# Three-axis gantry module for laboratory machines

**Who and why**
- A joint purchasing body for public water laboratories tenders sample-handling and dispensing machines. Each machine needs an XYZ gantry module to carry a gripper or dispensing head over its table.
- Motors, sensors, cables and controllers come under separate contracts, so the module must accept any maker's.
- Volume: 100 modules a year.

**Reach and room**
- Tool travel: at least 250 mm (X, level), 130 mm (Y, level) and 140 mm (Z, upright).
- The centre of the tool face must come down to 170 mm or less above the mounting plane.
- Overall, without motors: at most 600 × 520 × 480 mm (X, Y, Z).
- Mass without motors: at most 13 kg.

**Load and motion**
- Payload 5 kg, its centre up to 25 mm in front of the tool face.
- 1 m/s² on all axes at once; 0.5 m/s on X.
- Each axis drive rated for 4 N m at its motor input and 270 N of working pull.
- Repeatability ±0.1 mm.
- Mechanical stops must survive a loaded overrun at 0.5 m/s on X and Y.

**Must mate with**
- One 60 mm servo motor per axis: flange 60 mm square, pilot 50 mm, four M4 on a 70 mm circle, shaft 14 × 30 mm with 5 mm key, up to 1.5 kg. The Z motor has a power-off brake.
- NEMA 23 steppers (66.67 mm bolt circle) as an option; adapter parts are acceptable.
- Slotted light barriers with two M3 screws 7 mm apart, adjustable along each axis.
- A flat machine frame with M5 screws.

**Environment and upkeep**
- Indoors, dry, light dust.
- The host machine provides the guards.
- Wearing parts in standard sizes from several makers, replaceable on site.

---

## What tips the carriages

Straight-line force is small. The worst axis is Z: 5 kg and a 0.6 kg carriage, lifted at 1 m/s², need 5.6 × 10.81 = 61 N. The tipping moment on the Y carriage decides the guide, because the tool hangs in front of the beam. With the tool raised:

| Source | Moment about the Y guide |
|---|---|
| Payload, 49.05 N × (80 + 25) mm | 5.2 N m |
| Upright and tool carriage, about 2.5 kg | 1.3 N m |
| Z motor, 15 N × 52 mm | 0.8 N m |
| X at 1 m/s², tool 200 mm above the beam's centre | 1.8 N m |
| Z at 1 m/s² | 0.6 N m |
| Sum | 9.7 N m |

I size the guide for 10 N m.

## Fitting the travel under 480 mm

| Choice | Alternative | Why it loses |
|---|---|---|
| Fixed upright, tool carriage runs on it | Upright slides through a fixed carriage, tool at its foot | It needs 140 travel + 110 carriage + 10 buffers + 116 end housings = 376 mm. Raised by 140 mm it tops 516 mm, even if the tool starts at the mounting plane |
| Upright's lower end hangs between the X carriages | Upright raised clear of them | It must rise 34 mm; the tool centre then stops at 191 mm instead of 157 mm |
| Both X slides driven, joined by a shaft | Drive on one side | 0.02 mm of play over the 50 mm roller spacing becomes 0.12 mm at 290 mm |
| Toothed belts | Ball screws, 10 mm lead | 0.5 m/s needs 3,000 rpm, where a stepper has little torque left |
| Rollers on round shafts | Recirculating ball rails | They carry more moment, but need a machined seat along every profile |

The low upright costs Y travel. Its end housing is 45 mm wide and the X carriages are 90 mm, so it must stay 45 + 22.5 + 2.5 = 70 mm from each X centre. Slides 290 mm apart leave 150 mm. Two stop blocks under the beam end the travel there; the Y slide alone would allow 230 mm.

## One slide, built four times

All four slides share one section, 45 mm wide, cut to 400, 400, 350 and 280 mm. Carriages, housings and pulleys are common too, which keeps the spares list short.

Two hardened 8 mm shafts, 31 mm apart, lie in seats whose lips are rolled shut. Four grooved rollers, 24 mm in diameter, grip them from outside and touch at 30°. The contact forces pass through the shafts' centres, so 10 N m puts 10 / (2 × 0.031) = 161 N axially on each roller and 161 / tan 30° = 279 N radially. The hanging weight, and about 3.6 N m in the plane of the shafts from the Z motor's overhang and the Y acceleration, add 93 / 2 + 3.6 / 0.05 = 119 N to one roller, which then takes about 400 N. Two pins in each carriage are eccentric and take out the play.

Felts wipe the shafts. The belt returns inside the profile.

## From 4 N m to the belt

Pulleys with 19 teeth at 5 mm pitch move a carriage 95 mm a turn, on a pitch radius of 15.1 mm.

| Axis | Moving mass with motors | Force at 1 m/s² | Torque, before friction | Input rating |
|---|---|---|---|---|
| X | 15 kg | 15 N | 0.2 N m | 4 N m |
| Y | 9.5 kg | 10 N | 0.15 N m | 4 N m |
| Z | 5.6 kg | 61 N | 0.9 N m | 4 N m |

No reducer is needed: 0.5 m/s is 316 rpm. The couplings are rated at 6 N m. At the drive shaft's keyway, with a 9.5 mm core, 4 N m gives 24 MPa of torsion. If both belt runs are tensioned to 270 N, the pulley pulls with 540 N, or 270 N on each 6901 bearing.

The far X belt takes its half, 2 N m, through the 185 mm link shaft. That winds up by 2.4 mrad, or 0.04 mm at the belt.

Each housing is split through the pulley's axis, so pulley, shaft and bearings drop in as one unit. The belt pulls them toward the profile, into the base half, and the cap carries none of it. Base and cap are pinned and bored together, and stay a pair.

Each belt end lies in a clamp that holds seven teeth, 39 N a tooth at 270 N. Two outer screws draw the clamp in by up to one tooth; two inner ones lock it.

## Carrying the beam and the upright

The beam lies on its side on two angle brackets. Each has a 4 mm ledge that takes the weight while the screws go in from behind; the beam's centre of mass lies in front of the ledge, so it must be steadied until then. A dowel in the near bracket fixes the beam lengthwise. An 8 mm adapter plate joins the upright to the Y carriage.

## Materials and processes at 100 a year

| Pieces | Material | Process and what it asks |
|---|---|---|
| Profiles | 6063-T6 | Extruded, 143 m a year from one die; seats 0.4 mm open until the lips are rolled |
| Carriages, housings, brackets, adapter, clamps, wiper caps, stop blocks | 6061-T6 | Milled: the bores need it, and no tooling is tied up; inside corners are rounded |
| Pulley shafts | C45 | Turned, fits ground, keyways milled |
| Link shaft | Stainless 304 | Plain 12 mm rod, cut to length |
| Roller pins | 42CrMo4 | Turned; M6 at 7 N m puts 290 MPa in the thread |
| Sensor mounts, base strips | 6061-T6 | Laser cut from 5 mm plate and countersunk; mounts tapped |
| Flags, clamp pads | S355 | Laser cut; flags bent |
| Felts | Felt | Die cut |

Rollers, bearings, belts, pulleys, guide shafts, couplings, keys, buffers and fasteners are bought in standard sizes.

## Motors, sensors and cables

Three brackets take the servo directly. The NEMA 23 holes are turned 9° so that they miss the servo's. A coupling comes with each.

Eight sensor mounts slide in the side slots. Flags ride on the near X, the Y and the Z carriage, and are delivered 6 mm below the mounts' middle; the user raises them into the fork. The far X mounts have no flag. The Y and Z motors travel, so the host machine needs cable chains, which can be screwed to free slots, except the upright's free side slot, which the lock needs.

## Assembly and service

1. Roll the shafts into the profiles; place the slot nuts.
2. Build the carriages, slide them on and set the eccentrics.
3. Fit housing bases, pulley units, belts and caps; tension the belts. Add motor brackets, motor couplings, flags, sensor mounts, base strips and stop blocks.
4. Set the X slides parallel, with the link shaft between them.
5. Fit brackets and beam, then the upright.
6. Square the beam and tighten the link couplings.

A belt is changed with the housing caps off; where there is a motor bracket, it comes off first, with its coupling loosened. On Z, the lock is fitted before anything is loosened. Rollers come off downward, once an end housing is off and the carriage is drawn off its profile; on Y, the upright and one stop block come off first.

## Check against the brief

The dampers, the stronger Y guide and the stepper's ring and hub asked for below aren't in the model that follows yet; it can't be released without them, nor unless the buyer accepts the spares. The loose lock for Z isn't in the model either, so it must be put on the packing list.

| Target | Verdict |
|---|---|
| Travel 250 × 130 × 140 mm | Met: 280 × 150 × 160 mm |
| Tool centre down to 170 mm | Met: 157 mm |
| 600 × 520 × 480 mm | Met: 516 × 466 × 435 mm |
| 13 kg | About 11.5 kg estimated; to be weighed |
| 5 kg at 1 m/s² | To be tested: 9.7 of 10 N m, hardly any margin, and about 400 N on one roller |
| 0.5 m/s | To be tested: the X motor must give 0.2 N m plus friction at 316 rpm |
| 4 N m and 270 N | Met by the couplings, each as a limit: 4 N m gives 265 N, which is within 270 N, and a pull of 270 N × 15.1 mm = 4.08 N m is well within the couplings' 6 N m. Not shown for the belts and their clamps: preload adds to the working pull, so the tight run's tension has to be worked out and compared with the belt maker's rating, and a clamped belt end pull-tested at it |
| ±0.1 mm | To be tested |
| Overrun at 0.5 m/s | Missed: a buffer pair should take about 2 J, against 1.9 J on X and 1.2 J on Y, but 5 mm buffers stop X at 0.5² / (2 × 0.005) = 25 m/s² or more, and 25 × 1.8 = 45 N m overloads the Y guide. X and Y need dampers of longer stroke within the spare travel, and a stronger Y guide, to be worked out and tested: the spare 30 mm on X and 20 mm on Y must serve both ends, and 15 mm on X still leaves 0.5² / (2 × 0.015) × 1.8 = 15 N m on top of 7.3 N m at rest |
| Servo, stepper | Servo met on all three axes: 60 mm flange, 50 mm pilot, four M4 on 70 mm, and a coupling with a 14 mm keyed hub, which the 30 mm shaft fills. Stepper missed: it needs a centring ring and another hub, long enough to reach its shorter shaft, both still to be worked out |
| Light barriers | Met: the mounts have M3 threads 7 mm apart and slide along the side slots |
| Light dust | To be tested: felts wipe the shafts, but the belts run open |
| M5 to a flat frame | Met: the X motor flange hangs 2 mm below the profiles, so 5 mm strips under both X profiles lift it 3 mm clear of the frame. The frame's screws pass through the strips into the bottom slots, with slot nuts that the user adds |
| Wearing parts replaceable | Missed for the guide shafts: they are rolled in, so a worn one means a new profile. The felts can be replaced, but are cut to a shape of their own. To the buyer: may profiles with shafts rolled in, and felts cut from 3 mm sheet, count as spares? |

Weak spots still open:

- A motor at 4 N m could accelerate the bridge at 265 / 15 = 18 m/s², which would overload the Y rollers. The controller must hold the limit of 1 m/s²; the buyer must be asked to put that into the controller's contract.
- The upright's foot always hangs 39 mm above the mounting plane and sweeps over the table, so samples must stand clear of its path. To the buyer: do the machines' tables leave that room?
- Nothing but the motor's brake holds Z. A free fall with payload brings 5.6 × 9.81 × 0.16 = 8.8 J, far more than the buffers take. So a lock has to come in the box: a third stop block with its buffers, three M5 × 16 screws and slot nuts. Before anyone reaches under the tool carriage or loosens its motor, coupling or belt, the tool is raised at least 25 mm from its lowest place and propped up from the table with a piece of timber, because fitting the lock takes fingers under the carriage's edge. Then the block is screwed into the upright's free side slot, right under the carriage. At 4.5 N m each screw clamps with about 4.5 kN; at a friction of 0.1 the three hold 1,350 N, against a hanging weight of 5.6 × 9.81 = 55 N.
- A full stepper step of 1.8° is 0.48 mm, so a stepper must be driven in finer steps.

design.py (build123d, millimetres) builds the pieces and their assembly, and ends with product, the parts list, where each made piece names the folder of its shop programs. Its other words: bodies: what moves as one, the first standing still; joins: how the copies of a body hold; joints: a tree, each at 0 in the pose drawn; flexible: thin and springy; stops: copies that meet at the end of a range; couples: gears, screws, belts and cables; order: each copy with the way it comes from, and how far; show: about six seconds of the product at work; stands: false if it is held, hung or bolted down; mounted: what a wall, door or bench holds; part_of: the larger machine; carries: the load of its use; yearly: how many are made in a year; spec: the ratings, loads, sizes and flows of such a product; tools: tool points with their payload. Part 1 of 2:

FILE: design.py
"""XYZ belt gantry of four 45 mm slides on round shafts, as sold: with motor brackets, without motors."""
import math
from collections import defaultdict

from build123d import *


# A slide's own frame: x toward its drive end, y across (motor, flag and sensors on -y), z up from its underside.

# Threads: pitch, tap drill, clearance hole
PITCH = {3: 0.5, 4: 0.7, 5: 0.8, 6: 1}
CORE = {3: 2.5, 4: 3.3, 5: 4.2}
CLEAR = {3: 3.4, 4: 4.5, 5: 5.5}
SINK = {5: 11.2}  # heads of ISO 10642
CBORE_D, CBORE_DEPTH = 9.5, 5.2  # for ISO 4762 M5
LEAD_IN, SMALL_LEAD_IN = 0.5, 0.3
DOWEL_D, DOWEL_L = 5, 10
DOWEL_SEAT = DOWEL_D - 0.02  # where an m6 dowel is pressed in

# Profile
X_LENGTH, Y_LENGTH, Z_LENGTH = 400, 350, 280
WIDTH = 45
SIDE = WIDTH / 2
SHOULDER_Z, NECK_Z, NECK_Y = 26, 30, 18
TROUGH_Y, TROUGH_Z = 9.6, 35  # the trough's walls back the guide shafts against the rollers
WALL = 2.2
SLOT_OPEN, SLOT_LIP, SLOT_WIDE, SLOT_DEEP = 5.2, 1.8, 8.4, 6.3  # for slot 5 nuts M5
NUT_L, NUT_W, NUT_T, NUT_END, NUT_BEVEL, NUT_RIB, NUT_BALL = 11.5, 8, 3.7, 4, 1.3, (4.8, 0.8), 2  # a sprung ball keeps each nut in its place
SIDE_SLOT_Z = 14.5
FOOT_SLOT_Y = 16
PORT_Y, PORT_Z, PORT_THREAD = 7.5, 29, 14  # M5 screw ports
ROD_D, ROD_Y, ROD_Z = 8, 15.5, 40
ROD_OUT = 4  # the guide shafts' ends locate the housings
LOWER_LIP = [(NECK_Y, 33, 0.5), (17, 34, 0.5), (17, 37)]
UPPER_LIP = [(16.3, 43), (16.5, 44.8, 0.4), (14.6, 45.3, 3), (11.4, 44.6, 4)]
LIPS_OPEN = 0.4  # the seats are extruded so much wider than the shafts; their lips are rolled shut on them

# Belt and pulleys, HTD 5M
BELT_PITCH, BELT_WIDTH = 5, 15
BELT_BACK, BELT_LAND, TOOTH_HEIGHT, TOOTH_WIDTH = 1.17, 0.57, 2.06, 3
TEETH = 19  # 95 mm a turn
PITCH_R = TEETH * BELT_PITCH / (2 * math.pi)
PULLEY_R = PITCH_R - BELT_LAND
GROOVE_WIDTH, GROOVE_DEPTH = 3.2, 2.16
PULLEY_WIDTH = 17
FLANGE_D, FLANGE_T = 34, 1.5
PULLEY_L = PULLEY_WIDTH + 2 * FLANGE_T
SHAFT_D = 12
SEAT_D, STUB_D = SHAFT_D + 0.01, SHAFT_D - 0.01  # k6 in the bearings, g6 in the couplings
PULLEY_BORE = 14  # H7
COLLAR_D, PILOT_D, SHOULDER_D = PULLEY_BORE + 0.03, PULLEY_BORE - 0.1, 15.5  # the pulley is pressed over the pilot onto the s6 collar, up to the shoulder
BEARING_D, BEARING_W = 24, 6  # 6901
BEARING_IN = 13.5
BEARING_OUT = BEARING_IN + BEARING_W
KEY_W, KEY_L, KEY_FLOOR, KEYWAY_TOP, KEY_AT = 4, 10, 3.5, 7.8, 41.5  # DIN 6885 on a 12 mm shaft
PULLEY_KEY_W, PULLEY_KEY_L, PULLEY_KEY_FLOOR, PULLEY_KEYWAY_TOP = 5, 16, 4, 9.3  # DIN 6885 on a 14 mm shaft
KEY_SEAT_W, PULLEY_KEY_SEAT_W = KEY_W - 0.03, PULLEY_KEY_W - 0.03  # P9: the keys are tight in their shafts

# End housings, split through the pulley's axis
AXIS_X, AXIS_Z, HOUSING_H = 27.5, 28, 52
NOSE_START, NOSE_APEX, NOSE_R = 38, 60.5, 8
EYE_D = 19
SEAT_Y, SEAT_W = BEARING_IN + BEARING_W / 2, BEARING_W + 0.2
BACK_WALL, ROOM_W, ROOM_H, ROOM_R = 9, 24.8, 38, 3.5
CAP_ROOM = [(ROOM_H, 11.5), (28, 16.5), (15, 22)]  # height and depth of each step
BELT_WINDOW, BELT_WINDOW_Z = (19, 7), 14.5
SMALL_R = 2.75
NUT_NOTCH_W, NUT_NOTCH_DEEP = 9, 8
ROD_HOLE_D, ROD_HOLE_DEPTH = ROD_D + 0.2, ROD_OUT + 0.5
CORNER_Y, CORNER_LOW, CORNER_HIGH = 18.5, 4, 48
CORNER_SEAT, CORNER_NOTCH = 35, 8.3
CORNER_THREAD, CORNER_DRILL = 11, 13.5
CORNER_SCREWS = [(s * CORNER_Y, z) for s in (-1, 1) for z in (CORNER_LOW, CORNER_HIGH)]
CHEEK_BEVEL = 0.6
CAP_DOWELS, SMALL_DOWEL_D, CAP_DOWEL_L = [(-17.5, 11), (17.5, 11)], 3, 8  # base and cap are pinned, then bored as a pair
SMALL_DOWEL_TIGHT, CAP_DOWEL_SLIP, CAP_DOWEL_DEPTH, CAP_DOWEL_DRILL = SMALL_DOWEL_D - 0.02, SMALL_DOWEL_D + 0.02, 4.5, 6
BUFFER_D, BUFFER_H, BUFFER_BORE, BUFFER_R, BUFFER_Z = 8, 5, 3, 1.5, 48.5
BUFFER_HOLE, BUFFER_STEM_D, BUFFER_STEM_L = 4, 4.4, 6
RIB_GROOVES, RIB_GROOVE_W, RIB_GROOVE_DEEP = (-7.5, 0, 7.5), 2, 1.2
RIB_RUN_OUT = (0.8, 0.65)  # share of the lower and the upper flank that the grooves run along
CHEEK_PCD = 36
CHEEK_HOLES = [(CHEEK_PCD / 2 * math.cos(math.radians(a)), CHEEK_PCD / 2 * math.sin(math.radians(a))) for a in (0, 135, 225)]

# Carriage
CAR_L, CAR_W, CAR_LOW, CAR_TOP, CAR_BEVEL = 98, 90, 30, 56, 1
TUNNEL_Y, TUNNEL_Z = 20.5, 46
CHANNEL_OPEN, CHANNEL_W, CHANNEL_Z, CHANNEL_H = 18.1, 21.4, 47.4, 2.5  # T-slot that keeps the belt from tipping its clamps
RECESS_X, RECESS_Y = 39, 17  # leaves each belt clamp a whole tooth of take-up
ROLLER_D, ROLLER_W, ROLLER_BORE, ROLLER_TO_ROD = 24, 11, 8, 14  # LFR50/8-8
ARCH_R, CONTACT_ANGLE = 4.3, 30  # gothic groove, 2 deep: each flank touches the shaft
ROLLER_X, ROLLER_Y = 25, ROD_Y + ROLLER_TO_ROD
ROLLER_LOW, ROLLER_TOP = ROD_Z - ROLLER_W / 2, ROD_Z + ROLLER_W / 2
WELL_D, WELL_Z, BOSS_D = 26, 46.5, 11.5
PIN_HOLE, PIN_CBORE_D, PIN_CBORE_DEPTH = 9, 13.5, 3.2
MOUNT_X, MOUNT_X_INNER, MOUNT_Y, MOUNT_THREAD, MOUNT_DRILL = 42.5, 10, 38.5, 11, 14
DOWEL_Y, DOWEL_DEPTH, DOWEL_DRILL = 30, 6, 8
END_THREAD, END_DRILL = 8, 10
DRAW_Y, LOCK_Y, DRAW_Z, DRAW_THREAD, DRAW_DRILL = 12.5, 4.5, 52, 16, 18.5
FLAG_SCREWS_Z = (34.5, 44.5)

# Roller pins, z from the roller's underside; their M6 nuts are tightened to 7 N m
PIN_HEAD_D, PIN_HEAD_H, PIN_THROW = 13, 3, 0.4
PIN_HEAD_Z = CAR_TOP - PIN_CBORE_DEPTH - ROLLER_LOW
PIN_SEAT_D, PIN_TIGHT_D, PIN_SLIP_D = ROLLER_BORE - 0.02, PIN_HOLE + 0.03, PIN_HOLE - 0.02  # plain pins are pressed in, eccentrics turn
PIN_SHORT = 0.3  # the pin's steps stand clear, so that the nut clamps the inner ring on its boss
PIN_THREAD, PIN_TAIL, ECCENTRIC_TAIL = 6, 5.5, 15.5
FLATS_AF, FLATS_L = 4, 4  # an eccentric's flats and high nut stand below the carriage, where two spanners reach them from the side
WASHER_BORE, WASHER_D, WASHER_T = 6.4, 12, 1.6  # ISO 7089 M6
PIN_NUT_AF, THIN_NUT_H, HIGH_NUT_H = 10, 3.2, 9  # ISO 4035 and DIN 6330 M6

# Wiper caps and felts
WIPER_T, WIPER_R = 6, 1.5
WIPER_SCREW, WIPER_CBORE = (32, 48.5), (8, 2.5)
PEG_AT, PEG_HOLE, PEG_D, PEG_L = (38, 37), 4, 3.9, 2
FELT_T, FELT_H, FELT_FRONT, FELT_BACK, FELT_R, FELT_PRESS = 3, 9, 18.5, 24.5, 2, 0.6  # squeezed by a tenth

# Belt clamps, measured from the carriage's middle
BELT_TOP = AXIS_Z + PITCH_R + BELT_BACK
BELT_SQUEEZE = 0.2  # of the belt's back, between pad and toothed plate; the set screws take 0.3 N m
PAD_LOW, PAD_T = BELT_TOP - BELT_SQUEEZE, 1.5
CLAMP_IN, CLAMP_OUT, CLAMP_LOW = 17, 56, 35.8
THROAT_W, THROAT_TOP = BELT_WIDTH + 0.4, 45.8
STEM_W, TEE_W, TEE_LOW, TEE_TOP = CHANNEL_OPEN - 0.1, CHANNEL_W - 0.4, CHANNEL_Z + 0.1, CHANNEL_Z + CHANNEL_H - 0.1  # the stem's fit keeps the clamp off the trough's walls
TEE_OUT = 36
HEAD_IN, HEAD_OUT, HEAD_W, HEAD_TOP, HEAD_R = 44.5, 50, 33, 55.6, 3
PLATE_OUT, PLATE_W, PLATE_LOW, PLATE_TOP = 53, THROAT_W - 0.1, CLAMP_LOW, AXIS_Z + PULLEY_R
CLAMP_TEETH = [k * BELT_PITCH for k in range(4, 11)]  # seven teeth are held
CLAMP_SCREWS_X, CLAMP_SCREW_L = (27.5, 42.5), 4  # M3 set screws, each over one of the dowels that carry the plate
POINT_D, PAD_HOLE = 0.75, 2  # their cone points seat in the pad and keep it in place
CLAMP_SCREW_TOP = PAD_LOW + PAD_T - (PAD_HOLE - POINT_D) / 2 + CLAMP_SCREW_L
PLATE_DOWEL_Z, PLATE_DOWEL_HOLE = 38.6, 3.1
BELT_END = 1.5 * BELT_PITCH  # the belt's two ends stay apart through the whole take-up

# Motor bracket: z from the housing's cheek to the motor
BELL_L, BELL_W, BELL_R, BELL_BORE, BELL_FLOOR = 60, 45, 3, 41, 9
BELL_SCREW_SEAT = 6  # the heads are sunk to clear the coupling
MOTOR_FLANGE, MOTOR_FLANGE_T, MOTOR_FLANGE_R = 60, 7, 3
MOTOR_PILOT, MOTOR_PILOT_DEPTH = 50, 5  # 60 mm servo: pilot 50 H7; a NEMA 23 motor needs a centring ring
MOTOR_SHAFT_D, MOTOR_SHAFT_L, MOTOR_KEY_W, MOTOR_KEYWAY_TOP = 14, 30, 5, 9.3  # 60 mm servo, key DIN 6885
SERVO_PCD, STEPPER_PCD, STEPPER_TURN = 70, 66.67, 36  # M4 for a 60 mm servo and for NEMA 23
SPIGOT_D, SPIGOT_L, SPIGOT_BORE = EYE_D - 0.06, 2, 16
SCALLOP_D = 7.4
WINDOW_W, WINDOW_L = 19, 38
FLUTE_W, FLUTE_DEEP, FLUTE_L = 6, 0.8, 51

# Couplings and link shaft
HUB_D, HUB_L, HUB_GAP = 31, 15, 4
HUB_BOLT_R, HUB_SCREW_AT = 11.5, (-10, 4, 12.5)
HUB_SLIT, HUB_RELIEF_AT, HUB_RELIEF_D, HUB_KEY_ANGLE = 1.2, 11.5, 2.5, -45
COUPLING_Y = SIDE + BELL_L - MOTOR_SHAFT_L - HUB_GAP / 2  # the servo's shaft ends with its hub
STUB_END = COUPLING_Y - HUB_GAP / 2

# Sensor mounts and flags
SENSOR_L, SENSOR_W, SENSOR_T, SENSOR_R, SENSOR_HOLES = 30, 15, 5, 1.5, (21, 7)  # each end takes a fork sensor EE-SX674: two M3, 7 apart
FLAG_W, FLAG_T, FLAG_R, FLAG_TOP, FLAG_LOW, FLAG_FOOT = 11, 2, 3, 49.5, 7.5, 12
# Mounts and flags are shipped parked. In service a flag is raised onto the upper two holes, and its blade runs in the middle of the fork.
FLAG_RAISE = SIDE_SLOT_Z - FLAG_LOW - FLAG_T / 2
FLAG_HOLES_Z = (*FLAG_SCREWS_Z, FLAG_SCREWS_Z[1] + FLAG_RAISE)
FLAG_SLOT_Z = (FLAG_SCREWS_Z[0], FLAG_SCREWS_Z[1] + 1)

# Y stops, in the slot under the beam; y from that slot toward the carriage
STOP_L, STOP_T, STOP_BACK, STOP_FRONT, STOP_R = 25, 10.5, 7.5, 34, 1.5
STOP_FOOT, STOP_ROOT_R, STOP_SCREW_PITCH = 23, 5.5, 18  # the foot reaches under the carriage and keeps the block from swivelling
STOP_SCREWS, STOP_BUFFERS_Y = [(STOP_FOOT / 2 + k * STOP_SCREW_PITCH, 0) for k in (-1, 0, 1)], (20, 28.5)
STOP_AHEAD = 2.5  # the buffers' stroke that is left before the upright would meet an X carriage

# The gantry
PAYLOAD_KG, INPUT_NM, BELT_PULL_N = 5, 4, 270  # ratings; the torque is that at each motor bracket
SPAN = 290
STRIP_T = 5  # strips under the X profiles lift the X motor flange, which reaches 2 below them, clear of the frame
STRIP_HOLES, STRIP_SCREWS = (120, 4), [(-120, FOOT_SLOT_Y), (120, -FOOT_SLOT_Y)]  # pitch and columns for the frame's screws; the strip's own screws
BASE_Z = STRIP_T
X_AT, Y_AT, Z_AT = 33, 7, 46  # each carriage from the middle of its slide
SENSORS_AT = {"near X": (-140, -98.5), "far X": (-144, -80.5), "Y": (-101, -69), "Z": (-99, -68.5)}
X_KEY_ANGLE = 90
LINK_L = SPAN - 2 * COUPLING_Y - HUB_GAP
BRACKET_T, BRACKET_BACK, BRACKET_H = 9.5, 43, 78
BRACKET_FACE = BRACKET_BACK - BRACKET_T
LEDGE, LEDGE_Z, BRACKET_ROOT_R = 4, BRACKET_H - WIDTH, 3  # the beam lies on this ledge
BEAM_DOWEL_X, BEAM_DOWEL_HOLE = (CAR_W - Y_LENGTH) / 2, DOWEL_D + 0.2  # a dowel in the near bracket places the beam along its length
BEAM_SCREWS_Y = (-35, 0, 35)
BRACKET_SCREWS = [(x, s * MOUNT_Y) for x in (-MOUNT_X, MOUNT_X_INNER) for s in (-1, 1)]
BRACKET_SPARES = [(-35, -30), (-35, 30)]
ADAPTER_T, ADAPTER_R, TONGUE_W, TONGUE_L, TONGUE_R = 8, 4, 50, 27, 5.5
ADAPTER_SCREWS = [(s * FOOT_SLOT_Y, y) for y in (8, -28, -64) for s in (-1, 1)]
ADAPTER_GUIDES = [(FOOT_SLOT_Y, -10), (FOOT_SLOT_Y, -46)]  # dowels that stand in the upright's slot
UPRIGHT_RISE = 120.5  # middle of the Z profile above the middle of the beam

UP = (Align.CENTER, Align.CENTER, Align.MIN)
DOWN = (Align.CENTER, Align.CENTER, Align.MAX)


# Outlines, as corners (u, v) or (u, v, radius)

def both_sides(half):
    return half + [(-u, *rest) for u, *rest in reversed(half)]


def oblong(u0, u1, v0, v1, r=0):
    return [(u0, v0, r), (u1, v0, r), (u1, v1, r), (u0, v1, r)]


def on_flank(z, share):
    return NOSE_START + share * (NOSE_APEX - NOSE_START), z + share * (AXIS_Z - z)


T_SLOT = both_sides([(-SLOT_OPEN / 2, 0, 0.4), (-SLOT_OPEN / 2, SLOT_LIP), (-SLOT_WIDE / 2, SLOT_LIP), (-SLOT_WIDE / 2, SLOT_DEEP, 0.4)])
PROFILE_SIDE = [
    *[(FOOT_SLOT_Y + across, deep, *r) for across, deep, *r in T_SLOT], (SIDE, 0, 1),
    *[(SIDE - deep, SIDE_SLOT_Z + across, *r) for across, deep, *r in T_SLOT],
    (SIDE, SHOULDER_Z, 0.8), (SIDE - 1.5, SHOULDER_Z, 0.5), (NECK_Y, NECK_Z, 1)]
TROUGH_WALL = [(TROUGH_Y, 41.6, 4), (TROUGH_Y, TROUGH_Z, 1)]
BELT_CHAMBER = both_sides([
    (9.6, WALL, 1), (9.6, 8.5, 1), (14, 8.5, 1), (14, 18, 1), (12, 20, 1), (12, 24.4, 1), (2.9, 24.4, 4.5), (2.9, TROUGH_Z - WALL, 1)])
SIDE_CHAMBER = [(14.2, 21, 1), (20.3, 21, 1), (20.3, 23.6, 1), (16.4, 28.4, 1), (14.2, 28.4, 1)]
NOSE = [(AXIS_X, 0), (NOSE_START, 0), (NOSE_APEX, AXIS_Z, NOSE_R), (NOSE_START, HOUSING_H), (AXIS_X, HOUSING_H)]
RIB_FLOORS = [[(0, z + deep), (NOSE_START - 0.5, z + deep), on_flank(z, share)]
              for z, deep, share in zip((0, HOUSING_H), (RIB_GROOVE_DEEP, -RIB_GROOVE_DEEP), RIB_RUN_OUT)]
WIPER_OUTLINE = [(TUNNEL_Y, CAR_LOW, WIPER_R), (CAR_W / 2, CAR_LOW, WIPER_R), (CAR_W / 2, CAR_TOP, WIPER_R),
                 (RECESS_Y, CAR_TOP, WIPER_R), (RECESS_Y, TUNNEL_Z), (TUNNEL_Y, TUNNEL_Z, SMALL_R)]
FELT_POCKET = oblong(ROD_Y, FELT_BACK, ROD_Z - FELT_H / 2, ROD_Z + FELT_H / 2, FELT_R)
CLAMP_HEAD = [(HEAD_IN, -HEAD_W / 2, HEAD_R), (HEAD_OUT, -HEAD_W / 2), (HEAD_OUT, HEAD_W / 2), (HEAD_IN, HEAD_W / 2, HEAD_R)]
TEE_SIDE = [(CLAMP_IN, TEE_W / 2), (TEE_OUT, TEE_W / 2), (RECESS_X, STEM_W / 2, SMALL_R), (HEAD_IN, STEM_W / 2, SMALL_R)]
CLAMP_TEE = [*[(x, -y, *r) for x, y, *r in TEE_SIDE], *CLAMP_HEAD, *reversed(TEE_SIDE)]
PAD_OUTLINE = oblong(CLAMP_IN, PLATE_OUT, -BELT_WIDTH / 2, BELT_WIDTH / 2, 1)
STOP_OUTLINE = [*oblong(-STOP_L / 2, STOP_L / 2 + STOP_FOOT, -STOP_BACK, STOP_BACK, STOP_R)[:3],
                (STOP_L / 2, STOP_BACK, STOP_ROOT_R), (STOP_L / 2, STOP_FRONT, STOP_R), (-STOP_L / 2, STOP_FRONT, STOP_R)]
ADAPTER_OUTLINE = both_sides([(TONGUE_W / 2, -CAR_W / 2 - TONGUE_L, ADAPTER_R), (TONGUE_W / 2, -CAR_W / 2, TONGUE_R),
                              (CAR_L / 2, -CAR_W / 2, ADAPTER_R), (CAR_L / 2, CAR_W / 2, ADAPTER_R)])
BRACKET_OUTLINE = [(-CAR_L / 2, 0), (BRACKET_BACK, 0), (BRACKET_BACK, BRACKET_H), (BRACKET_FACE, BRACKET_H), (BRACKET_FACE, LEDGE_Z),
                   (BRACKET_FACE - LEDGE, LEDGE_Z), (BRACKET_FACE - LEDGE, BRACKET_T, BRACKET_ROOT_R), (-CAR_L / 2, BRACKET_T)]


def outline(corners):
    """A sketch through the corners, rounded where they have a radius."""
    points = [c[:2] for c in corners]
    if sum(a[0] * b[1] - a[1] * b[0] for a, b in zip(points, points[1:] + points[:1])) < 0:
        points.reverse()
    with BuildSketch() as shape:
        Polygon(*points, align=None)
        for u, v, *r in corners:
            if r and r[0]:
                fillet(shape.vertices().sort_by_distance((u, v, 0))[0], r[0])
    return shape.sketch


def blind_hole(d, depth, pilot_d, pilot_depth):
    """A tapped or reamed hole down from z = 0, with the drilled hole under it."""
    with BuildPart() as hole:
        Cylinder(d / 2, depth, align=DOWN)
        Cylinder(pilot_d / 2, pilot_depth, align=DOWN)
    return hole.part


def mouth(d, size=LEAD_IN):
    """The lead-in chamfer of a hole down from z = 0."""
    with BuildPart() as cone:
        Cone(d / 2, d / 2 + size, size, align=DOWN)
    return cone.part


def facing(at, way):
    """A place whose z points that way."""
    return Plane(origin=at, x_dir=(0, 1, 0) if way[0] else (1, 0, 0), z_dir=way).location


# Made pieces

def profile_section(play=0):
    """play: how far the seats of the guide shafts stand open."""
    shift = play / 2 * math.sin(math.radians(45))
    with BuildSketch() as section:
        add(outline(both_sides([*PROFILE_SIDE, *LOWER_LIP, *[(y, z + play, *r) for y, z, *r in UPPER_LIP], *TROUGH_WALL])))
        for chamber in (BELT_CHAMBER, SIDE_CHAMBER, [(-u, *rest) for u, *rest in SIDE_CHAMBER]):
            add(outline(chamber), mode=Mode.SUBTRACT)
        for s in (-1, 1):
            with Locations((s * (ROD_Y + shift), ROD_Z + shift)):
                Circle((ROD_D + play) / 2, mode=Mode.SUBTRACT)
            with Locations((s * PORT_Y, PORT_Z)):
                Circle(CORE[5] / 2, mode=Mode.SUBTRACT)
                Rectangle(6, 2, rotation=-90 - s * 45, align=(Align.MIN, Align.CENTER), mode=Mode.SUBTRACT)
    return section.sketch


def profile(length, dowels=(), play=0):
    with BuildPart() as part:
        with BuildSketch(Plane.YZ):
            add(profile_section(play))
        extrude(amount=length / 2, both=True)
        with Locations(*[facing((e * length / 2, s * PORT_Y, PORT_Z), (e, 0, 0)) for e in (-1, 1) for s in (-1, 1)]):
            Hole(5 / 2, PORT_THREAD)
        for x in dowels:
            with Locations(facing((x, 0, 0), (0, 0, -1))):
                Hole(BEAM_DOWEL_HOLE / 2, 2 * WALL)
                add(mouth(BEAM_DOWEL_HOLE), mode=Mode.SUBTRACT)
    return part.part


def make_x_profile():
    return profile(X_LENGTH)


def make_y_profile():
    return profile(Y_LENGTH, [BEAM_DOWEL_X])


def make_z_profile():
    return profile(Z_LENGTH)


def bearing_seats():
    """Both 6901 seats (24 H7) and the eyes in the lips that hold the outer rings."""
    with BuildPart() as seats:
        with Locations(facing((AXIS_X, 0, AXIS_Z), (0, 1, 0))):
            Cylinder(EYE_D / 2, WIDTH)
            with Locations((0, 0, -SEAT_Y), (0, 0, SEAT_Y)):
                Cylinder(BEARING_D / 2, SEAT_W)
        with Locations(*[facing((AXIS_X, s * SIDE, AXIS_Z), (0, s, 0)) for s in (-1, 1)]):
            add(mouth(EYE_D))
        for y in (-SEAT_Y, SEAT_Y):  # lead-ins at the split
            with BuildSketch(Plane.YZ.offset(AXIS_X)):
                with Locations((y, AXIS_Z)):
                    RectangleRounded(SEAT_W + 2 * SMALL_LEAD_IN, BEARING_D + 2 * SMALL_LEAD_IN, 1 + SMALL_LEAD_IN)
            extrude(amount=2 * SMALL_LEAD_IN, both=True, taper=45)
    return seats.part


def cap_dowel_holes(d, toward):
    """Reamed into a split face that looks toward +x or -x."""
    with BuildPart() as holes:
        with Locations(*[facing((AXIS_X, y, z), (toward, 0, 0)) for y, z in CAP_DOWELS]):
            add(blind_hole(d, CAP_DOWEL_DEPTH, SMALL_DOWEL_D - 0.2, CAP_DOWEL_DRILL))
            add(mouth(d))
    return holes.part


def rib_grooves():
    with BuildPart() as grooves:
        for floor, z in zip(RIB_FLOORS, (-1, HOUSING_H + 1)):
            with BuildSketch(*[Plane.XZ.offset(y) for y in RIB_GROOVES]):
                add(outline([*floor, (floor[-1][0], z), (0, z)]))
            extrude(amount=RIB_GROOVE_W / 2, both=True)
    return grooves.part


def make_housing_base():
    with BuildPart() as part:
        Box(AXIS_X, WIDTH, HOUSING_H, align=(Align.MIN, Align.CENTER, Align.MIN))
        chamfer(part.edges().filter_by(Axis.X), CHEEK_BEVEL)
        with BuildSketch(Plane.YZ.offset(BACK_WALL)):  # the pulley's room
            with Locations((0, AXIS_Z)):
                RectangleRounded(ROOM_W, ROOM_H, ROOM_R)
        extrude(amount=AXIS_X, mode=Mode.SUBTRACT)
        with BuildSketch(Plane.YZ):  # belt windows, and notches by which nuts enter the slots
            with Locations((0, AXIS_Z - BELT_WINDOW_Z), (0, AXIS_Z + BELT_WINDOW_Z)):
                RectangleRounded(*BELT_WINDOW, SMALL_R)
            with Locations((-SIDE, SIDE_SLOT_Z), (SIDE, SIDE_SLOT_Z)):
                RectangleRounded(2 * NUT_NOTCH_DEEP, NUT_NOTCH_W, SMALL_R)
            with Locations((-FOOT_SLOT_Y, 0), (FOOT_SLOT_Y, 0)):
                RectangleRounded(NUT_NOTCH_W, 2 * NUT_NOTCH_DEEP, SMALL_R)
        extrude(amount=BACK_WALL, mode=Mode.SUBTRACT)
        add(bearing_seats(), mode=Mode.SUBTRACT)
        add(rib_grooves(), mode=Mode.SUBTRACT)
        with Locations(*[facing((AXIS_X + u, 0, AXIS_Z + v), (0, 1, 0)) for u, v in CHEEK_HOLES[1:]]):
            Hole(4 / 2)
        for s in (-1, 1):
            with Locations(facing((BACK_WALL, s * PORT_Y, PORT_Z), (1, 0, 0))):
                CounterBoreHole(CLEAR[5] / 2, CBORE_D / 2, CBORE_DEPTH, BACK_WALL)
            with Locations(facing((0, s * ROD_Y, ROD_Z), (-1, 0, 0))):
                Hole(ROD_HOLE_D / 2, ROD_HOLE_DEPTH)
                add(mouth(ROD_HOLE_D), mode=Mode.SUBTRACT)
            with Locations(facing((0, s * CORNER_Y, BUFFER_Z), (-1, 0, 0))):
                Hole(BUFFER_HOLE / 2, BUFFER_STEM_L + 1)
                add(mouth(BUFFER_HOLE, SMALL_LEAD_IN), mode=Mode.SUBTRACT)
        with Locations(*[facing((AXIS_X, y, z), (1, 0, 0)) for y, z in CORNER_SCREWS]):
            add(blind_hole(4, CORNER_THREAD, CORE[4], CORNER_DRILL), mode=Mode.SUBTRACT)
        add(cap_dowel_holes(SMALL_DOWEL_TIGHT, 1), mode=Mode.SUBTRACT)
    return part.part


def make_housing_cap():
    with BuildPart() as part:
        with BuildSketch(Plane.XZ):
            add(outline(NOSE))
        extrude(amount=SIDE, both=True)
        chamfer([edge for cheek in part.faces().filter_by(Axis.Y) for edge in cheek.edges().sort_by(Axis.X)[1:]], CHEEK_BEVEL)
        for height, depth in CAP_ROOM:
            with BuildSketch(Plane.YZ.offset(AXIS_X)):
                with Locations((0, AXIS_Z)):
                    RectangleRounded(ROOM_W, height, ROOM_R)
            extrude(amount=depth, mode=Mode.SUBTRACT)
        with BuildSketch(Plane.YZ.offset(CORNER_SEAT)):  # seats of the corner screws
            with Locations(*[(s * SIDE, z) for s in (-1, 1) for z in (0, HOUSING_H)]):
                RectangleRounded(2 * CORNER_NOTCH, 2 * CORNER_NOTCH, ROOM_R)
        extrude(amount=NOSE_APEX, mode=Mode.SUBTRACT)
        add(bearing_seats(), mode=Mode.SUBTRACT)
        add(rib_grooves(), mode=Mode.SUBTRACT)
        with Locations(facing((AXIS_X + CHEEK_PCD / 2, 0, AXIS_Z), (0, 1, 0))):
            Hole(4 / 2)
        with Locations(*[facing((AXIS_X, y, z), (1, 0, 0)) for y, z in CORNER_SCREWS]):
            Hole(CLEAR[4] / 2)
        add(cap_dowel_holes(CAP_DOWEL_SLIP, -1), mode=Mode.SUBTRACT)
    return part.part


def pulley_shaft(stubs):
    """Along z, keyways toward +x; stubs: the sides on which it runs on to a coupling."""
    with BuildPart() as part:
        Cylinder(COLLAR_D / 2, PULLEY_L)
        with Locations((0, 0, PULLEY_L / 2)):
            Cylinder(SHOULDER_D / 2, BEARING_IN - PULLEY_L / 2, align=UP)
        with Locations((0, 0, -PULLEY_L / 2)):
            Cone(PILOT_D / 2, COLLAR_D / 2, LEAD_IN, align=DOWN)
        Cylinder(PILOT_D / 2, BEARING_IN, align=DOWN)
        chamfer(part.edges().group_by(Axis.Z)[0], SMALL_LEAD_IN)
        Cylinder(SEAT_D / 2, 2 * BEARING_OUT)
        for s in stubs:
            Cylinder(STUB_D / 2, STUB_END, align=UP if s > 0 else DOWN)
        ends = part.edges().filter_by(GeomType.CIRCLE).sort_by(Axis.Z)
        chamfer([ends[0], ends[-1]], LEAD_IN)
        if stubs:
            with BuildSketch(Plane.YZ.offset(PULLEY_KEY_FLOOR)):
                SlotOverall(PULLEY_KEY_L, PULLEY_KEY_SEAT_W, rotation=90)
            extrude(amount=PULLEY_KEY_W, mode=Mode.SUBTRACT)
        for s in stubs:
            with BuildSketch(Plane.YZ.offset(KEY_FLOOR)):
                with Locations((0, s * KEY_AT)):
                    SlotOverall(KEY_L, KEY_SEAT_W, rotation=90)
            extrude(amount=KEY_W, mode=Mode.SUBTRACT)
    return part.part


def make_idler_shaft():
    return pulley_shaft(())


def make_drive_shaft():
    return pulley_shaft((1,))


def make_through_shaft():
    return pulley_shaft((-1, 1))


def rod(d, length, end=LEAD_IN, align=Align.CENTER):
    with BuildPart() as part:
        Cylinder(d / 2, length, align=align)
        chamfer(part.edges().filter_by(GeomType.CIRCLE), end)
    return part.part


def make_link_shaft():
    return rod(SHAFT_D, LINK_L)


def make_carriage():
    with BuildPart() as part:
        with BuildSketch(Plane.XY.offset(CAR_LOW)):
            Rectangle(CAR_L, CAR_W)
            with GridLocations(CAR_L, 0, 2, 1):  # recesses for the belt clamps' heads
                RectangleRounded(CAR_L - 2 * RECESS_X, 2 * RECESS_Y, ROOM_R, mode=Mode.SUBTRACT)
        extrude(amount=CAR_TOP - CAR_LOW)
        long_edges = part.edges().filter_by(Axis.X).group_by(Axis.Z)[-1].sort_by(Axis.Y)
        chamfer([long_edges[0], long_edges[-1]], CAR_BEVEL)
        Box(CAR_L, 2 * TUNNEL_Y, TUNNEL_Z, align=UP, mode=Mode.SUBTRACT)
        Box(CAR_L, CHANNEL_OPEN, CHANNEL_Z, align=UP, mode=Mode.SUBTRACT)
        with Locations((0, 0, CHANNEL_Z)):
            Box(CAR_L, CHANNEL_W, CHANNEL_H, align=UP, mode=Mode.SUBTRACT)
        with GridLocations(2 * ROLLER_X, 2 * ROLLER_Y, 2, 2):  # roller wells, each with a boss for the inner ring
            Cylinder(WELL_D / 2, WELL_Z, align=UP, mode=Mode.SUBTRACT)
            with Locations(facing((0, 0, ROLLER_TOP), (0, 0, -1))):
                Cylinder(BOSS_D / 2, WELL_Z - ROLLER_TOP, align=DOWN)
            with Locations((0, 0, CAR_TOP)):
                CounterBoreHole(PIN_HOLE / 2, PIN_CBORE_D / 2, PIN_CBORE_DEPTH)
            with Locations((0, 0, CAR_TOP - PIN_CBORE_DEPTH)):
                add(mouth(PIN_HOLE, SMALL_LEAD_IN), mode=Mode.SUBTRACT)
        with Locations((0, 0, CAR_TOP)):
            for x in (MOUNT_X, MOUNT_X_INNER):
                with GridLocations(2 * x, 2 * MOUNT_Y, 2, 2):
                    add(blind_hole(5, MOUNT_THREAD, CORE[5], MOUNT_DRILL), mode=Mode.SUBTRACT)
            with GridLocations(0, 2 * DOWEL_Y, 1, 2):
                add(blind_hole(DOWEL_SEAT, DOWEL_DEPTH, DOWEL_D - 0.2, DOWEL_DRILL), mode=Mode.SUBTRACT)
                add(mouth(DOWEL_SEAT), mode=Mode.SUBTRACT)
        for e in (-1, 1):
            with Locations(*[facing((e * CAR_L / 2, s * WIPER_SCREW[0], WIPER_SCREW[1]), (e, 0, 0)) for s in (-1, 1)]):
                add(blind_hole(4, END_THREAD, CORE[4], END_DRILL), mode=Mode.SUBTRACT)
            with Locations(*[facing((e * CAR_L / 2, s * PEG_AT[0], PEG_AT[1]), (e, 0, 0)) for s in (-1, 1)]):
                Hole(PEG_HOLE / 2, PEG_L + 1)
            with Locations(*[facing((e * RECESS_X, s * DRAW_Y, DRAW_Z), (e, 0, 0)) for s in (-1, 1)]):
                add(blind_hole(4, DRAW_THREAD, CORE[4], DRAW_DRILL), mode=Mode.SUBTRACT)
        with Locations(*[facing((0, -CAR_W / 2, z), (0, -1, 0)) for z in FLAG_HOLES_Z]):
            add(blind_hole(3, END_THREAD, CORE[3], END_DRILL), mode=Mode.SUBTRACT)
    return part.part


def roller_pin(throw, journal, tail):
    """Thread and roller seat lie on the z axis; journal and head above them lie off centre by the throw."""
    with BuildPart() as part:
        with Locations((throw, 0, PIN_HEAD_Z)):
            Cylinder(PIN_HEAD_D / 2, PIN_HEAD_H, align=UP)
            Cylinder(journal / 2, PIN_HEAD_Z - ROLLER_W - PIN_SHORT, align=DOWN)
        if not throw:
            chamfer(part.edges().group_by(Axis.Z)[0], SMALL_LEAD_IN)
        with Locations((0, 0, PIN_SHORT)):
            Cylinder(PIN_SEAT_D / 2, ROLLER_W, align=UP)
            chamfer(part.edges().group_by(Axis.Z)[0], SMALL_LEAD_IN)
            Cylinder(PIN_THREAD / 2, PIN_SHORT + tail, align=DOWN)
            chamfer(part.edges().group_by(Axis.Z)[0], LEAD_IN)
        if throw:
            with Locations((0, 0, -tail)), GridLocations(0, FLATS_AF + PIN_THREAD, 1, 2):
                Box(PIN_THREAD, PIN_THREAD, FLATS_L, align=UP, mode=Mode.SUBTRACT)
    return part.part


def make_roller_pin():
    return roller_pin(0, PIN_TIGHT_D, PIN_TAIL)


def make_eccentric_pin():
    return roller_pin(PIN_THROW, PIN_SLIP_D, ECCENTRIC_TAIL)


def make_wiper_cap_left():
    """Its inner face lies on x = 0."""
    with BuildPart() as part:
        with BuildSketch(Plane.YZ):
            add(outline(WIPER_OUTLINE))
        extrude(amount=WIPER_T)
        with BuildSketch(Plane.YZ):
            add(outline(FELT_POCKET))
        extrude(amount=FELT_T, mode=Mode.SUBTRACT)
        with Locations(facing((0, *PEG_AT), (-1, 0, 0))):
            Cylinder(PEG_D / 2, PEG_L, align=UP)
        chamfer(part.edges().group_by(Axis.X)[0], SMALL_LEAD_IN)
        with Locations(facing((WIPER_T, *WIPER_SCREW), (1, 0, 0))):
            CounterBoreHole(CLEAR[4] / 2, WIPER_CBORE[0] / 2, WIPER_CBORE[1])
    return part.part


def make_wiper_cap_right():
    with BuildPart() as part:
        add(make_wiper_cap_left())
        mirror(about=Plane.XZ, mode=Mode.REPLACE)
    return part.part


def make_felt_wiper():
    """Flat, about the guide shaft's axis."""
    with BuildPart() as part:
        with BuildSketch():
            front, back = FELT_FRONT - ROD_Y, FELT_BACK - ROD_Y
            add(outline([(front, -FELT_H / 2), (back, -FELT_H / 2, FELT_R), (back, FELT_H / 2, FELT_R), (front, FELT_H / 2)]))
            Circle(ROD_D / 2 - FELT_PRESS, mode=Mode.SUBTRACT)
        extrude(amount=FELT_T)
    return part.part


def make_belt_clamp():
    """It straddles the belt's end, and its tee runs in the carriage. The outer screws in the head tighten the belt, the inner ones lock it."""
    with BuildPart() as part:
        with Locations((CLAMP_IN, 0, TEE_LOW)):
            Box(CLAMP_OUT - CLAMP_IN, STEM_W, TEE_LOW - CLAMP_LOW, align=(Align.MIN, Align.CENTER, Align.MAX))
        for corners, top in ((CLAMP_TEE, TEE_TOP), (CLAMP_HEAD, HEAD_TOP)):
            with BuildSketch(Plane.XY.offset(TEE_LOW)):
                add(outline(corners))
            extrude(amount=top - TEE_LOW)
        Box(2 * CLAMP_OUT, THROAT_W, THROAT_TOP, align=UP, mode=Mode.SUBTRACT)
        with Locations(*[(x, 0, TEE_TOP) for x in CLAMP_SCREWS_X]):
            Hole(3 / 2)
        with Locations(*[facing((x, 0, PLATE_DOWEL_Z), (0, 1, 0)) for x in CLAMP_SCREWS_X]):
            Hole(PLATE_DOWEL_HOLE / 2)
        for y, d in ((DRAW_Y, CLEAR[4]), (LOCK_Y, 4)):
            with Locations(*[facing((HEAD_OUT, s * y, DRAW_Z), (1, 0, 0)) for s in (-1, 1)]):
                Hole(d / 2, HEAD_OUT - HEAD_IN)
    return part.part


def make_clamp_plate():
    """Has HTD 5M teeth, and is pinned between the clamp's cheeks."""
    with BuildPart() as part:
        with BuildSketch(Plane.XZ):
            add(outline(oblong(CLAMP_IN, PLATE_OUT, PLATE_LOW, PLATE_TOP)))
            with Locations(*[(x, PLATE_TOP) for x in CLAMP_TEETH]):
                SlotOverall(2 * TOOTH_HEIGHT, TOOTH_WIDTH, rotation=90, mode=Mode.SUBTRACT)
        extrude(amount=PLATE_W / 2, both=True)
        with Locations(*[facing((x, -PLATE_W / 2, PLATE_DOWEL_Z), (0, -1, 0)) for x in CLAMP_SCREWS_X]):
            Hole(SMALL_DOWEL_TIGHT / 2)
            add(mouth(SMALL_DOWEL_TIGHT, SMALL_LEAD_IN), mode=Mode.SUBTRACT)
    return part.part


def make_clamp_pad():
    """The set screws press it on the belt's back."""
    with BuildPart() as part:
        extrude(outline(PAD_OUTLINE), amount=PAD_T)
        with Locations(*[(x, 0, PAD_T) for x in CLAMP_SCREWS_X]):
            Hole(PAD_HOLE / 2)
    return part.part


def make_motor_bracket():
    with BuildPart() as part:
        with BuildSketch():
            RectangleRounded(BELL_W, BELL_W, BELL_R)
        extrude(amount=BELL_L)
        with BuildSketch(Plane.XY.offset(BELL_L)):
            RectangleRounded(MOTOR_FLANGE, MOTOR_FLANGE, MOTOR_FLANGE_R)
            with PolarLocations(SERVO_PCD / 2, 4, 45):
                Circle(4 / 2, mode=Mode.SUBTRACT)
            with PolarLocations(STEPPER_PCD / 2, 4, STEPPER_TURN):
                Circle(4 / 2, mode=Mode.SUBTRACT)
        extrude(amount=-MOTOR_FLANGE_T)
        Cylinder(SPIGOT_D / 2, SPIGOT_L, align=DOWN)
        chamfer(part.edges().group_by(Axis.Z)[0], SMALL_LEAD_IN)
        with Locations((0, 0, BELL_L)):
            Hole(SPIGOT_BORE / 2)
            Hole(BELL_BORE / 2, BELL_L - BELL_FLOOR)
            Hole(MOTOR_PILOT / 2, MOTOR_PILOT_DEPTH)
            add(mouth(MOTOR_PILOT), mode=Mode.SUBTRACT)
            with Locations(*CHEEK_HOLES):
                CounterBoreHole(CLEAR[4] / 2, SCALLOP_D / 2, BELL_L - BELL_SCREW_SEAT)
        for way in ((1, 0, 0), (0, 1, 0), (0, -1, 0)):  # windows to the coupling's screws
            with BuildSketch(facing((0, 0, BELL_FLOOR + WINDOW_L / 2), way)):
                RectangleRounded(WINDOW_W, WINDOW_L, SMALL_R)
            extrude(amount=BELL_W, mode=Mode.SUBTRACT)
        with BuildSketch(Plane.YZ.offset(-BELL_W / 2)):
            SlotOverall(2 * FLUTE_L, FLUTE_W, rotation=90)
        extrude(amount=FLUTE_DEEP, mode=Mode.SUBTRACT)
    return part.part


def make_beam_bracket():
    """Stands on the middle of an X carriage's face."""
    with BuildPart() as part:
        with BuildSketch(Plane.XZ):
            add(outline(BRACKET_OUTLINE))
        extrude(amount=CAR_W / 2, both=True)
        with Locations((0, 0, BRACKET_T)), Locations(*BRACKET_SCREWS, *BRACKET_SPARES):
            CounterBoreHole(CLEAR[5] / 2, CBORE_D / 2, CBORE_DEPTH)
        with Locations(*[facing((0, s * DOWEL_Y, 0), (0, 0, -1)) for s in (-1, 1)]):
            Hole(DOWEL_D / 2)
            add(mouth(DOWEL_D), mode=Mode.SUBTRACT)
        with Locations(facing((BRACKET_BACK, 0, LEDGE_Z + SIDE), (1, 0, 0))):
            Hole(DOWEL_SEAT / 2)
            add(mouth(DOWEL_SEAT), mode=Mode.SUBTRACT)
        with Locations(*[facing((BRACKET_BACK, y, LEDGE_Z + SIDE + s * FOOT_SLOT_Y), (1, 0, 0)) for y in BEAM_SCREWS_Y for s in (-1, 1)]):
            CounterBoreHole(CLEAR[5] / 2, CBORE_D / 2, CBORE_DEPTH)
    return part.part


def make_adapter_plate():
    """Lies on the middle of the Y carriage's face; its tongue points up along the upright."""
    with BuildPart() as part:
        extrude(outline(ADAPTER_OUTLINE), amount=ADAPTER_T)
        with Locations((0, 0, ADAPTER_T)):
            with GridLocations(2 * MOUNT_X, 2 * MOUNT_Y, 2, 2):
                CounterBoreHole(CLEAR[5] / 2, CBORE_D / 2, CBORE_DEPTH)
        with Locations(*[facing((x, y, 0), (0, 0, -1)) for x, y in ADAPTER_SCREWS]):
            CounterBoreHole(CLEAR[5] / 2, CBORE_D / 2, CBORE_DEPTH)
        with Locations(*[facing((0, s * DOWEL_Y, 0), (0, 0, -1)) for s in (-1, 1)]):
            Hole(DOWEL_D / 2)
            add(mouth(DOWEL_D), mode=Mode.SUBTRACT)
        with Locations((0, 0, ADAPTER_T)), Locations(*ADAPTER_GUIDES):
            Hole(DOWEL_SEAT / 2)
            add(mouth(DOWEL_SEAT), mode=Mode.SUBTRACT)
    return part.part


def make_stop_block():
    """It is turned over for the other end of the beam; its screws are tightened to 4.5 N m."""
    with BuildPart() as part:
        extrude(outline(STOP_OUTLINE), amount=STOP_T)
        with Locations((0, 0, STOP_T)), Locations(*STOP_SCREWS):
            Hole(CLEAR[5] / 2)
        with Locations(*[facing((STOP_L / 2, y, STOP_T / 2), (1, 0, 0)) for y in STOP_BUFFERS_Y]):
            Hole(BUFFER_HOLE / 2, BUFFER_STEM_L + 1)
            add(mouth(BUFFER_HOLE, SMALL_LEAD_IN), mode=Mode.SUBTRACT)
    return part.part


def make_base_strip():
    """Lies on an X profile's underside, z toward the frame, whose M5 screws pass through the plain holes into the bottom slots."""
    pitch, columns = STRIP_HOLES
    with BuildPart() as part:
        Box(X_LENGTH, WIDTH, STRIP_T, align=UP)
        with Locations((0, 0, STRIP_T)):
            with GridLocations(pitch, 2 * FOOT_SLOT_Y, columns, 2):
                Hole(CLEAR[5] / 2)
            with Locations(*STRIP_SCREWS):
                CounterSinkHole(CLEAR[5] / 2, SINK[5] / 2, counter_sink_angle=90)
    return part.part


def make_sensor_mount():
    with BuildPart() as part:
        with BuildSketch():
            RectangleRounded(SENSOR_L, SENSOR_W, SENSOR_R)
            with GridLocations(*SENSOR_HOLES, 2, 2):
                Circle(3 / 2, mode=Mode.SUBTRACT)
        extrude(amount=SENSOR_T)
        with Locations((0, 0, SENSOR_T)):
            CounterSinkHole(CLEAR[5] / 2, SINK[5] / 2, counter_sink_angle=90)
    return part.part


def make_sensor_flag():
    inner, outer = -CAR_W / 2, -CAR_W / 2 - FLAG_T
    with BuildPart() as part:
        with BuildSketch(Plane.YZ):
            add(outline([(outer, FLAG_TOP), (outer, FLAG_LOW, FLAG_R + FLAG_T), (outer + FLAG_FOOT, FLAG_LOW),
                         (outer + FLAG_FOOT, FLAG_LOW + FLAG_T), (inner, FLAG_LOW + FLAG_T, FLAG_R), (inner, FLAG_TOP)]))
        extrude(amount=FLAG_W / 2, both=True)
        with BuildSketch(facing((0, inner, sum(FLAG_SLOT_Z) / 2), (0, -1, 0))):
            SlotCenterToCenter(FLAG_SLOT_Z[1] - FLAG_SLOT_Z[0], CLEAR[3], rotation=90)
        extrude(amount=FLAG_T, mode=Mode.SUBTRACT)
    return part.part


# Bought pieces

def make_guide_shaft(length):
    return rod(ROD_D, length + 2 * ROD_OUT)


def make_belt(length, at):
    """Open belt from one clamp of the carriage round both pulleys to the other."""
    centres, wrap = length + 2 * AXIS_X, math.pi * PITCH_R

    def point(s, h):
        """s along the pitch line from the top of the idler, h outside it."""
        lap, s = divmod(s, centres + wrap)
        turn, sign = max(s - centres, 0) / PITCH_R, (-1) ** int(lap)
        return sign * (min(s, centres) - centres / 2 + (PITCH_R + h) * math.sin(turn)), AXIS_Z + sign * (PITCH_R + h) * math.cos(turn)

    teeth = [centres / 2 + at + k * BELT_PITCH for k in range(round(2 * centres / BELT_PITCH) + TEETH)]
    half, land, tip = TOOTH_WIDTH / 2, -BELT_LAND, -BELT_LAND - TOOTH_HEIGHT
    inside = []
    for s in teeth:
        inside.append(Edge.make_three_point_arc(point(s - half, land), point(s, tip), point(s + half, land)))
        inside.append(Edge.make_line(point(s + half, land), point(s + BELT_PITCH - half, land)))
    with BuildPart() as part:
        with BuildSketch(Plane.XZ):
            with Locations((0, AXIS_Z)):
                SlotCenterToCenter(centres, 2 * (PITCH_R + BELT_BACK))
            add(Face(Wire(inside)), mode=Mode.SUBTRACT)
            with Locations((at, BELT_TOP)):
                Rectangle(2 * BELT_END, PITCH_R, mode=Mode.SUBTRACT)
        extrude(amount=BELT_WIDTH / 2, both=True)
    return part.part


def make_idler_pulley():
    with BuildPart() as part:
        with BuildSketch() as section:
            Circle(PULLEY_R)
            with PolarLocations(PULLEY_R, TEETH):
                SlotOverall(2 * GROOVE_DEPTH, GROOVE_WIDTH, mode=Mode.SUBTRACT)
            fillet([v for v in section.vertices() if math.hypot(v.X, v.Y) > PULLEY_R - 0.01], 0.4)
        extrude(amount=PULLEY_WIDTH / 2, both=True)
        with Locations(*[facing((0, 0, s * PULLEY_L / 2), (0, 0, s)) for s in (-1, 1)]):
            Cylinder(FLANGE_D / 2, FLANGE_T, align=DOWN)
            add(mouth(PULLEY_BORE, SMALL_LEAD_IN), mode=Mode.SUBTRACT)
        Hole(PULLEY_BORE / 2)
    return part.part


def make_pulley():
    with BuildPart() as part:
        add(make_idler_pulley())
        Box(PULLEY_KEYWAY_TOP, PULLEY_KEY_W, PULLEY_L, align=(Align.MIN, Align.CENTER, Align.CENTER), mode=Mode.SUBTRACT)
    return part.part


def ring(bore, d, width, edge=0):
    with BuildPart() as part:
        Cylinder(d / 2, width, align=UP)
        if edge:
            chamfer(part.edges().filter_by(GeomType.CIRCLE), edge)
        Hole(bore / 2)
    return part.part


def make_bearing_inner_ring():
    return ring(SHAFT_D, 15.8, BEARING_W)


def make_bearing_outer_ring():
    return ring(16.3, BEARING_D, BEARING_W, 0.3)


def make_roller_inner_ring():
    return ring(ROLLER_BORE, 12.4, ROLLER_W)


def make_roller():
    out, up = ((ARCH_R - ROD_D / 2) * share(math.radians(CONTACT_ANGLE)) for share in (math.cos, math.sin))
    with BuildPart() as part:
        add(ring(12.5, ROLLER_D, ROLLER_W, 0.3))
        with BuildSketch(Plane.XZ):
            for s, mode in ((-1, Mode.ADD), (1, Mode.INTERSECT)):
                with Locations((ROLLER_TO_ROD + out, ROLLER_W / 2 + s * up)):
                    Circle(ARCH_R, mode=mode)
        revolve(axis=Axis.Z, mode=Mode.SUBTRACT)
    return part.part


def make_buffer():
    """A hollow head on z = 0, and a stem that is pushed into a drilled hole."""
    with BuildPart() as part:
        Cylinder(BUFFER_D / 2, BUFFER_H, align=UP)
        fillet(part.edges().group_by(Axis.Z)[-1], BUFFER_R)
        Cylinder(BUFFER_STEM_D / 2, BUFFER_STEM_L, align=DOWN)
        chamfer(part.edges().group_by(Axis.Z)[0], LEAD_IN)
        with Locations((0, 0, BUFFER_H)):
            Hole(BUFFER_BORE / 2, BUFFER_H / 2)
    return part.part


def make_key(width, length):
    with BuildPart() as part:
        with BuildSketch():
            SlotOverall(length, width)
        extrude(amount=width)
    return part.part

def coupling_hub(bore, key_w, keyway_top):
    """z from the coupling's middle; the slit opens toward -x and ends in a relief hole."""
    with BuildPart() as part:
        with BuildSketch(Plane.XY.offset(HUB_GAP / 2)):
            Circle(HUB_D / 2)
            Circle(bore / 2, mode=Mode.SUBTRACT)
        extrude(amount=HUB_L)
        chamfer(part.edges().filter_by(GeomType.CIRCLE), LEAD_IN)
        with BuildSketch():
            Rectangle(keyway_top, key_w, rotation=HUB_KEY_ANGLE, align=(Align.MIN, Align.CENTER))
            with Locations((HUB_RELIEF_AT, 0)):
                Rectangle(HUB_D, HUB_SLIT, align=(Align.MAX, Align.CENTER))
                Circle(HUB_RELIEF_D / 2)
            with GridLocations(0, 2 * HUB_BOLT_R, 1, 2):
                Circle(4 / 2)
        extrude(amount=HUB_L + HUB_GAP, mode=Mode.SUBTRACT)
        with Locations(facing(HUB_SCREW_AT, (0, 1, 0))):
            Hole(4 / 2)
            Hole(CLEAR[4] / 2, HUB_SCREW_AT[1])
            Cylinder(SCALLOP_D / 2, HUB_D, align=UP, mode=Mode.SUBTRACT)
    return part.part


def make_coupling_hub():
    return coupling_hub(SHAFT_D, KEY_W, KEYWAY_TOP)


def make_coupling_motor_hub():
    return coupling_hub(MOTOR_SHAFT_D, MOTOR_KEY_W, MOTOR_KEYWAY_TOP)


def make_coupling_disc():
    """The spring disc with the two spacers and bolts that tie it to each hub."""
    with BuildPart() as part:
        Cylinder(HUB_D / 2 - 0.5, 1)
        Hole(MOTOR_SHAFT_D / 2 + 0.5)
        for start, way in ((90, UP), (0, DOWN)):
            with PolarLocations(HUB_BOLT_R, 2, start):
                Cylinder(3.5, HUB_GAP / 2, align=way)
                Cylinder(4 / 2, HUB_L, align=way)
    return part.part


def screw(d, length, head, key, socket, point=None):
    """head: its outline (radius, z) from the shank up; key and socket: the hexagon's size and depth; point: a cone point's flat."""
    top, tip = head[-1][1], (d - point) / 2 if point else 0.12 * d
    with BuildPart() as part:
        with BuildSketch(Plane.XZ):
            add(outline([(0, -length), (d / 2 - tip, -length), (d / 2, tip - length), *head, (0, top)]))
        revolve(axis=Axis.Z)
        with BuildSketch(Plane.XY.offset(top)):
            RegularPolygon(key / 2, 6, major_radius=False)
        extrude(amount=-socket, mode=Mode.SUBTRACT)
    return part.part


def make_cap_screw(d, length):
    r, key = {3: (2.75, 2.5), 4: (3.5, 3), 5: (4.25, 4)}[d]
    return screw(d, length, [(d / 2, 0), (r, 0), (r, 0.9 * d), (0.9 * r, d)], key, 0.55 * d)


def make_countersunk_screw(d, length):
    return screw(d, length, [(d / 2, (d - SINK[d]) / 2), (SINK[d] / 2, 0)], 0.6 * d, 0.44 * d)


def make_set_screw():
    return screw(3, CLAMP_SCREW_L, [(3 / 2, 0)], 1.5, 1.5, POINT_D)


def make_button_screw():
    return screw(4, 10, [(2, 0), (3.8, 0), (3.8, 0.35), (3, 1.6, 2.5), (1.55, 2.2)], 2.5, 1.3)


def make_pin_nut(height):
    with BuildPart() as part:
        with BuildSketch():
            RegularPolygon(PIN_NUT_AF / 2, 6, major_radius=False)
        extrude(amount=height)
        Hole(PIN_THREAD / 2)
    return part.part


def make_pin_washer():
    return ring(WASHER_BORE, WASHER_D, WASHER_T)


def make_slot_nut():
    """Its shoulders lie on z = 0, the slot runs along x, and the sprung ball presses on the slot's floor."""
    rib_w, rib_h = NUT_RIB
    with BuildPart() as part:
        with BuildSketch(Plane.YZ.offset(-NUT_END)):
            add(outline(both_sides([(NUT_W / 2 - NUT_BEVEL, -NUT_T), (NUT_W / 2, NUT_BEVEL - NUT_T), (NUT_W / 2, 0), (rib_w / 2, 0), (rib_w / 2, rib_h)])))
        extrude(amount=NUT_L)
        with Locations((NUT_L - NUT_END - 0.8 * NUT_BALL, 0, SLOT_LIP - SLOT_DEEP + NUT_BALL / 2)):
            Sphere(NUT_BALL / 2)
        Hole(5 / 2)
    return part.part


def make_dowel():
    return rod(DOWEL_D, DOWEL_L, align=UP)


def make_small_dowel(length):
    return rod(SMALL_DOWEL_D, length, SMALL_LEAD_IN, UP)


# Where each copy sits, what it moves with, and when it goes in

PLACES, BODIES = defaultdict(list), defaultdict(list)
JOINS, JOINTS, COUPLES, STOPS = [], [], [], []


def copy(piece, place, body):
    """Notes one more copy of the piece, and gives its name."""
    PLACES[piece].append(place)
    BODIES[body].append(f"{piece}-{len(PLACES[piece])}")
    return BODIES[body][-1]


def spot(place):
    return [round(v, 4) for v in place.position]


def way(place, direction=(0, 0, 1)):
    return [round(v, 6) for v in (place * Pos(direction)).position - place.position]


def put(copies, place, direction=(0, 0, 1), travel=40):
    """A step of the order: the copies come from that direction of the place."""
    return {"put": [copies] if isinstance(copies, str) else copies, "from": way(place, direction), "travel": travel}


def group(name, first, steps):
    return {"group": name, "steps": [{"put": [first]}, *steps]}


def coupling(place, body, outer_hub="Coupling hub"):
    """A disc coupling: its hub toward -z, its hub toward +z, and the rest of the unit."""
    hubs = [place * Rot(0, 0, HUB_KEY_ANGLE) * turn for turn in (Rot(180, 0, 0), Rot(0, 0, -90))]
    return [copy("Coupling hub", hubs[0], body), copy(outer_hub, hubs[1], body), copy("Coupling disc", hubs[1], body),
            *[copy("Coupling screw", hub * facing(HUB_SCREW_AT, (0, 1, 0)), body) for hub in hubs]]
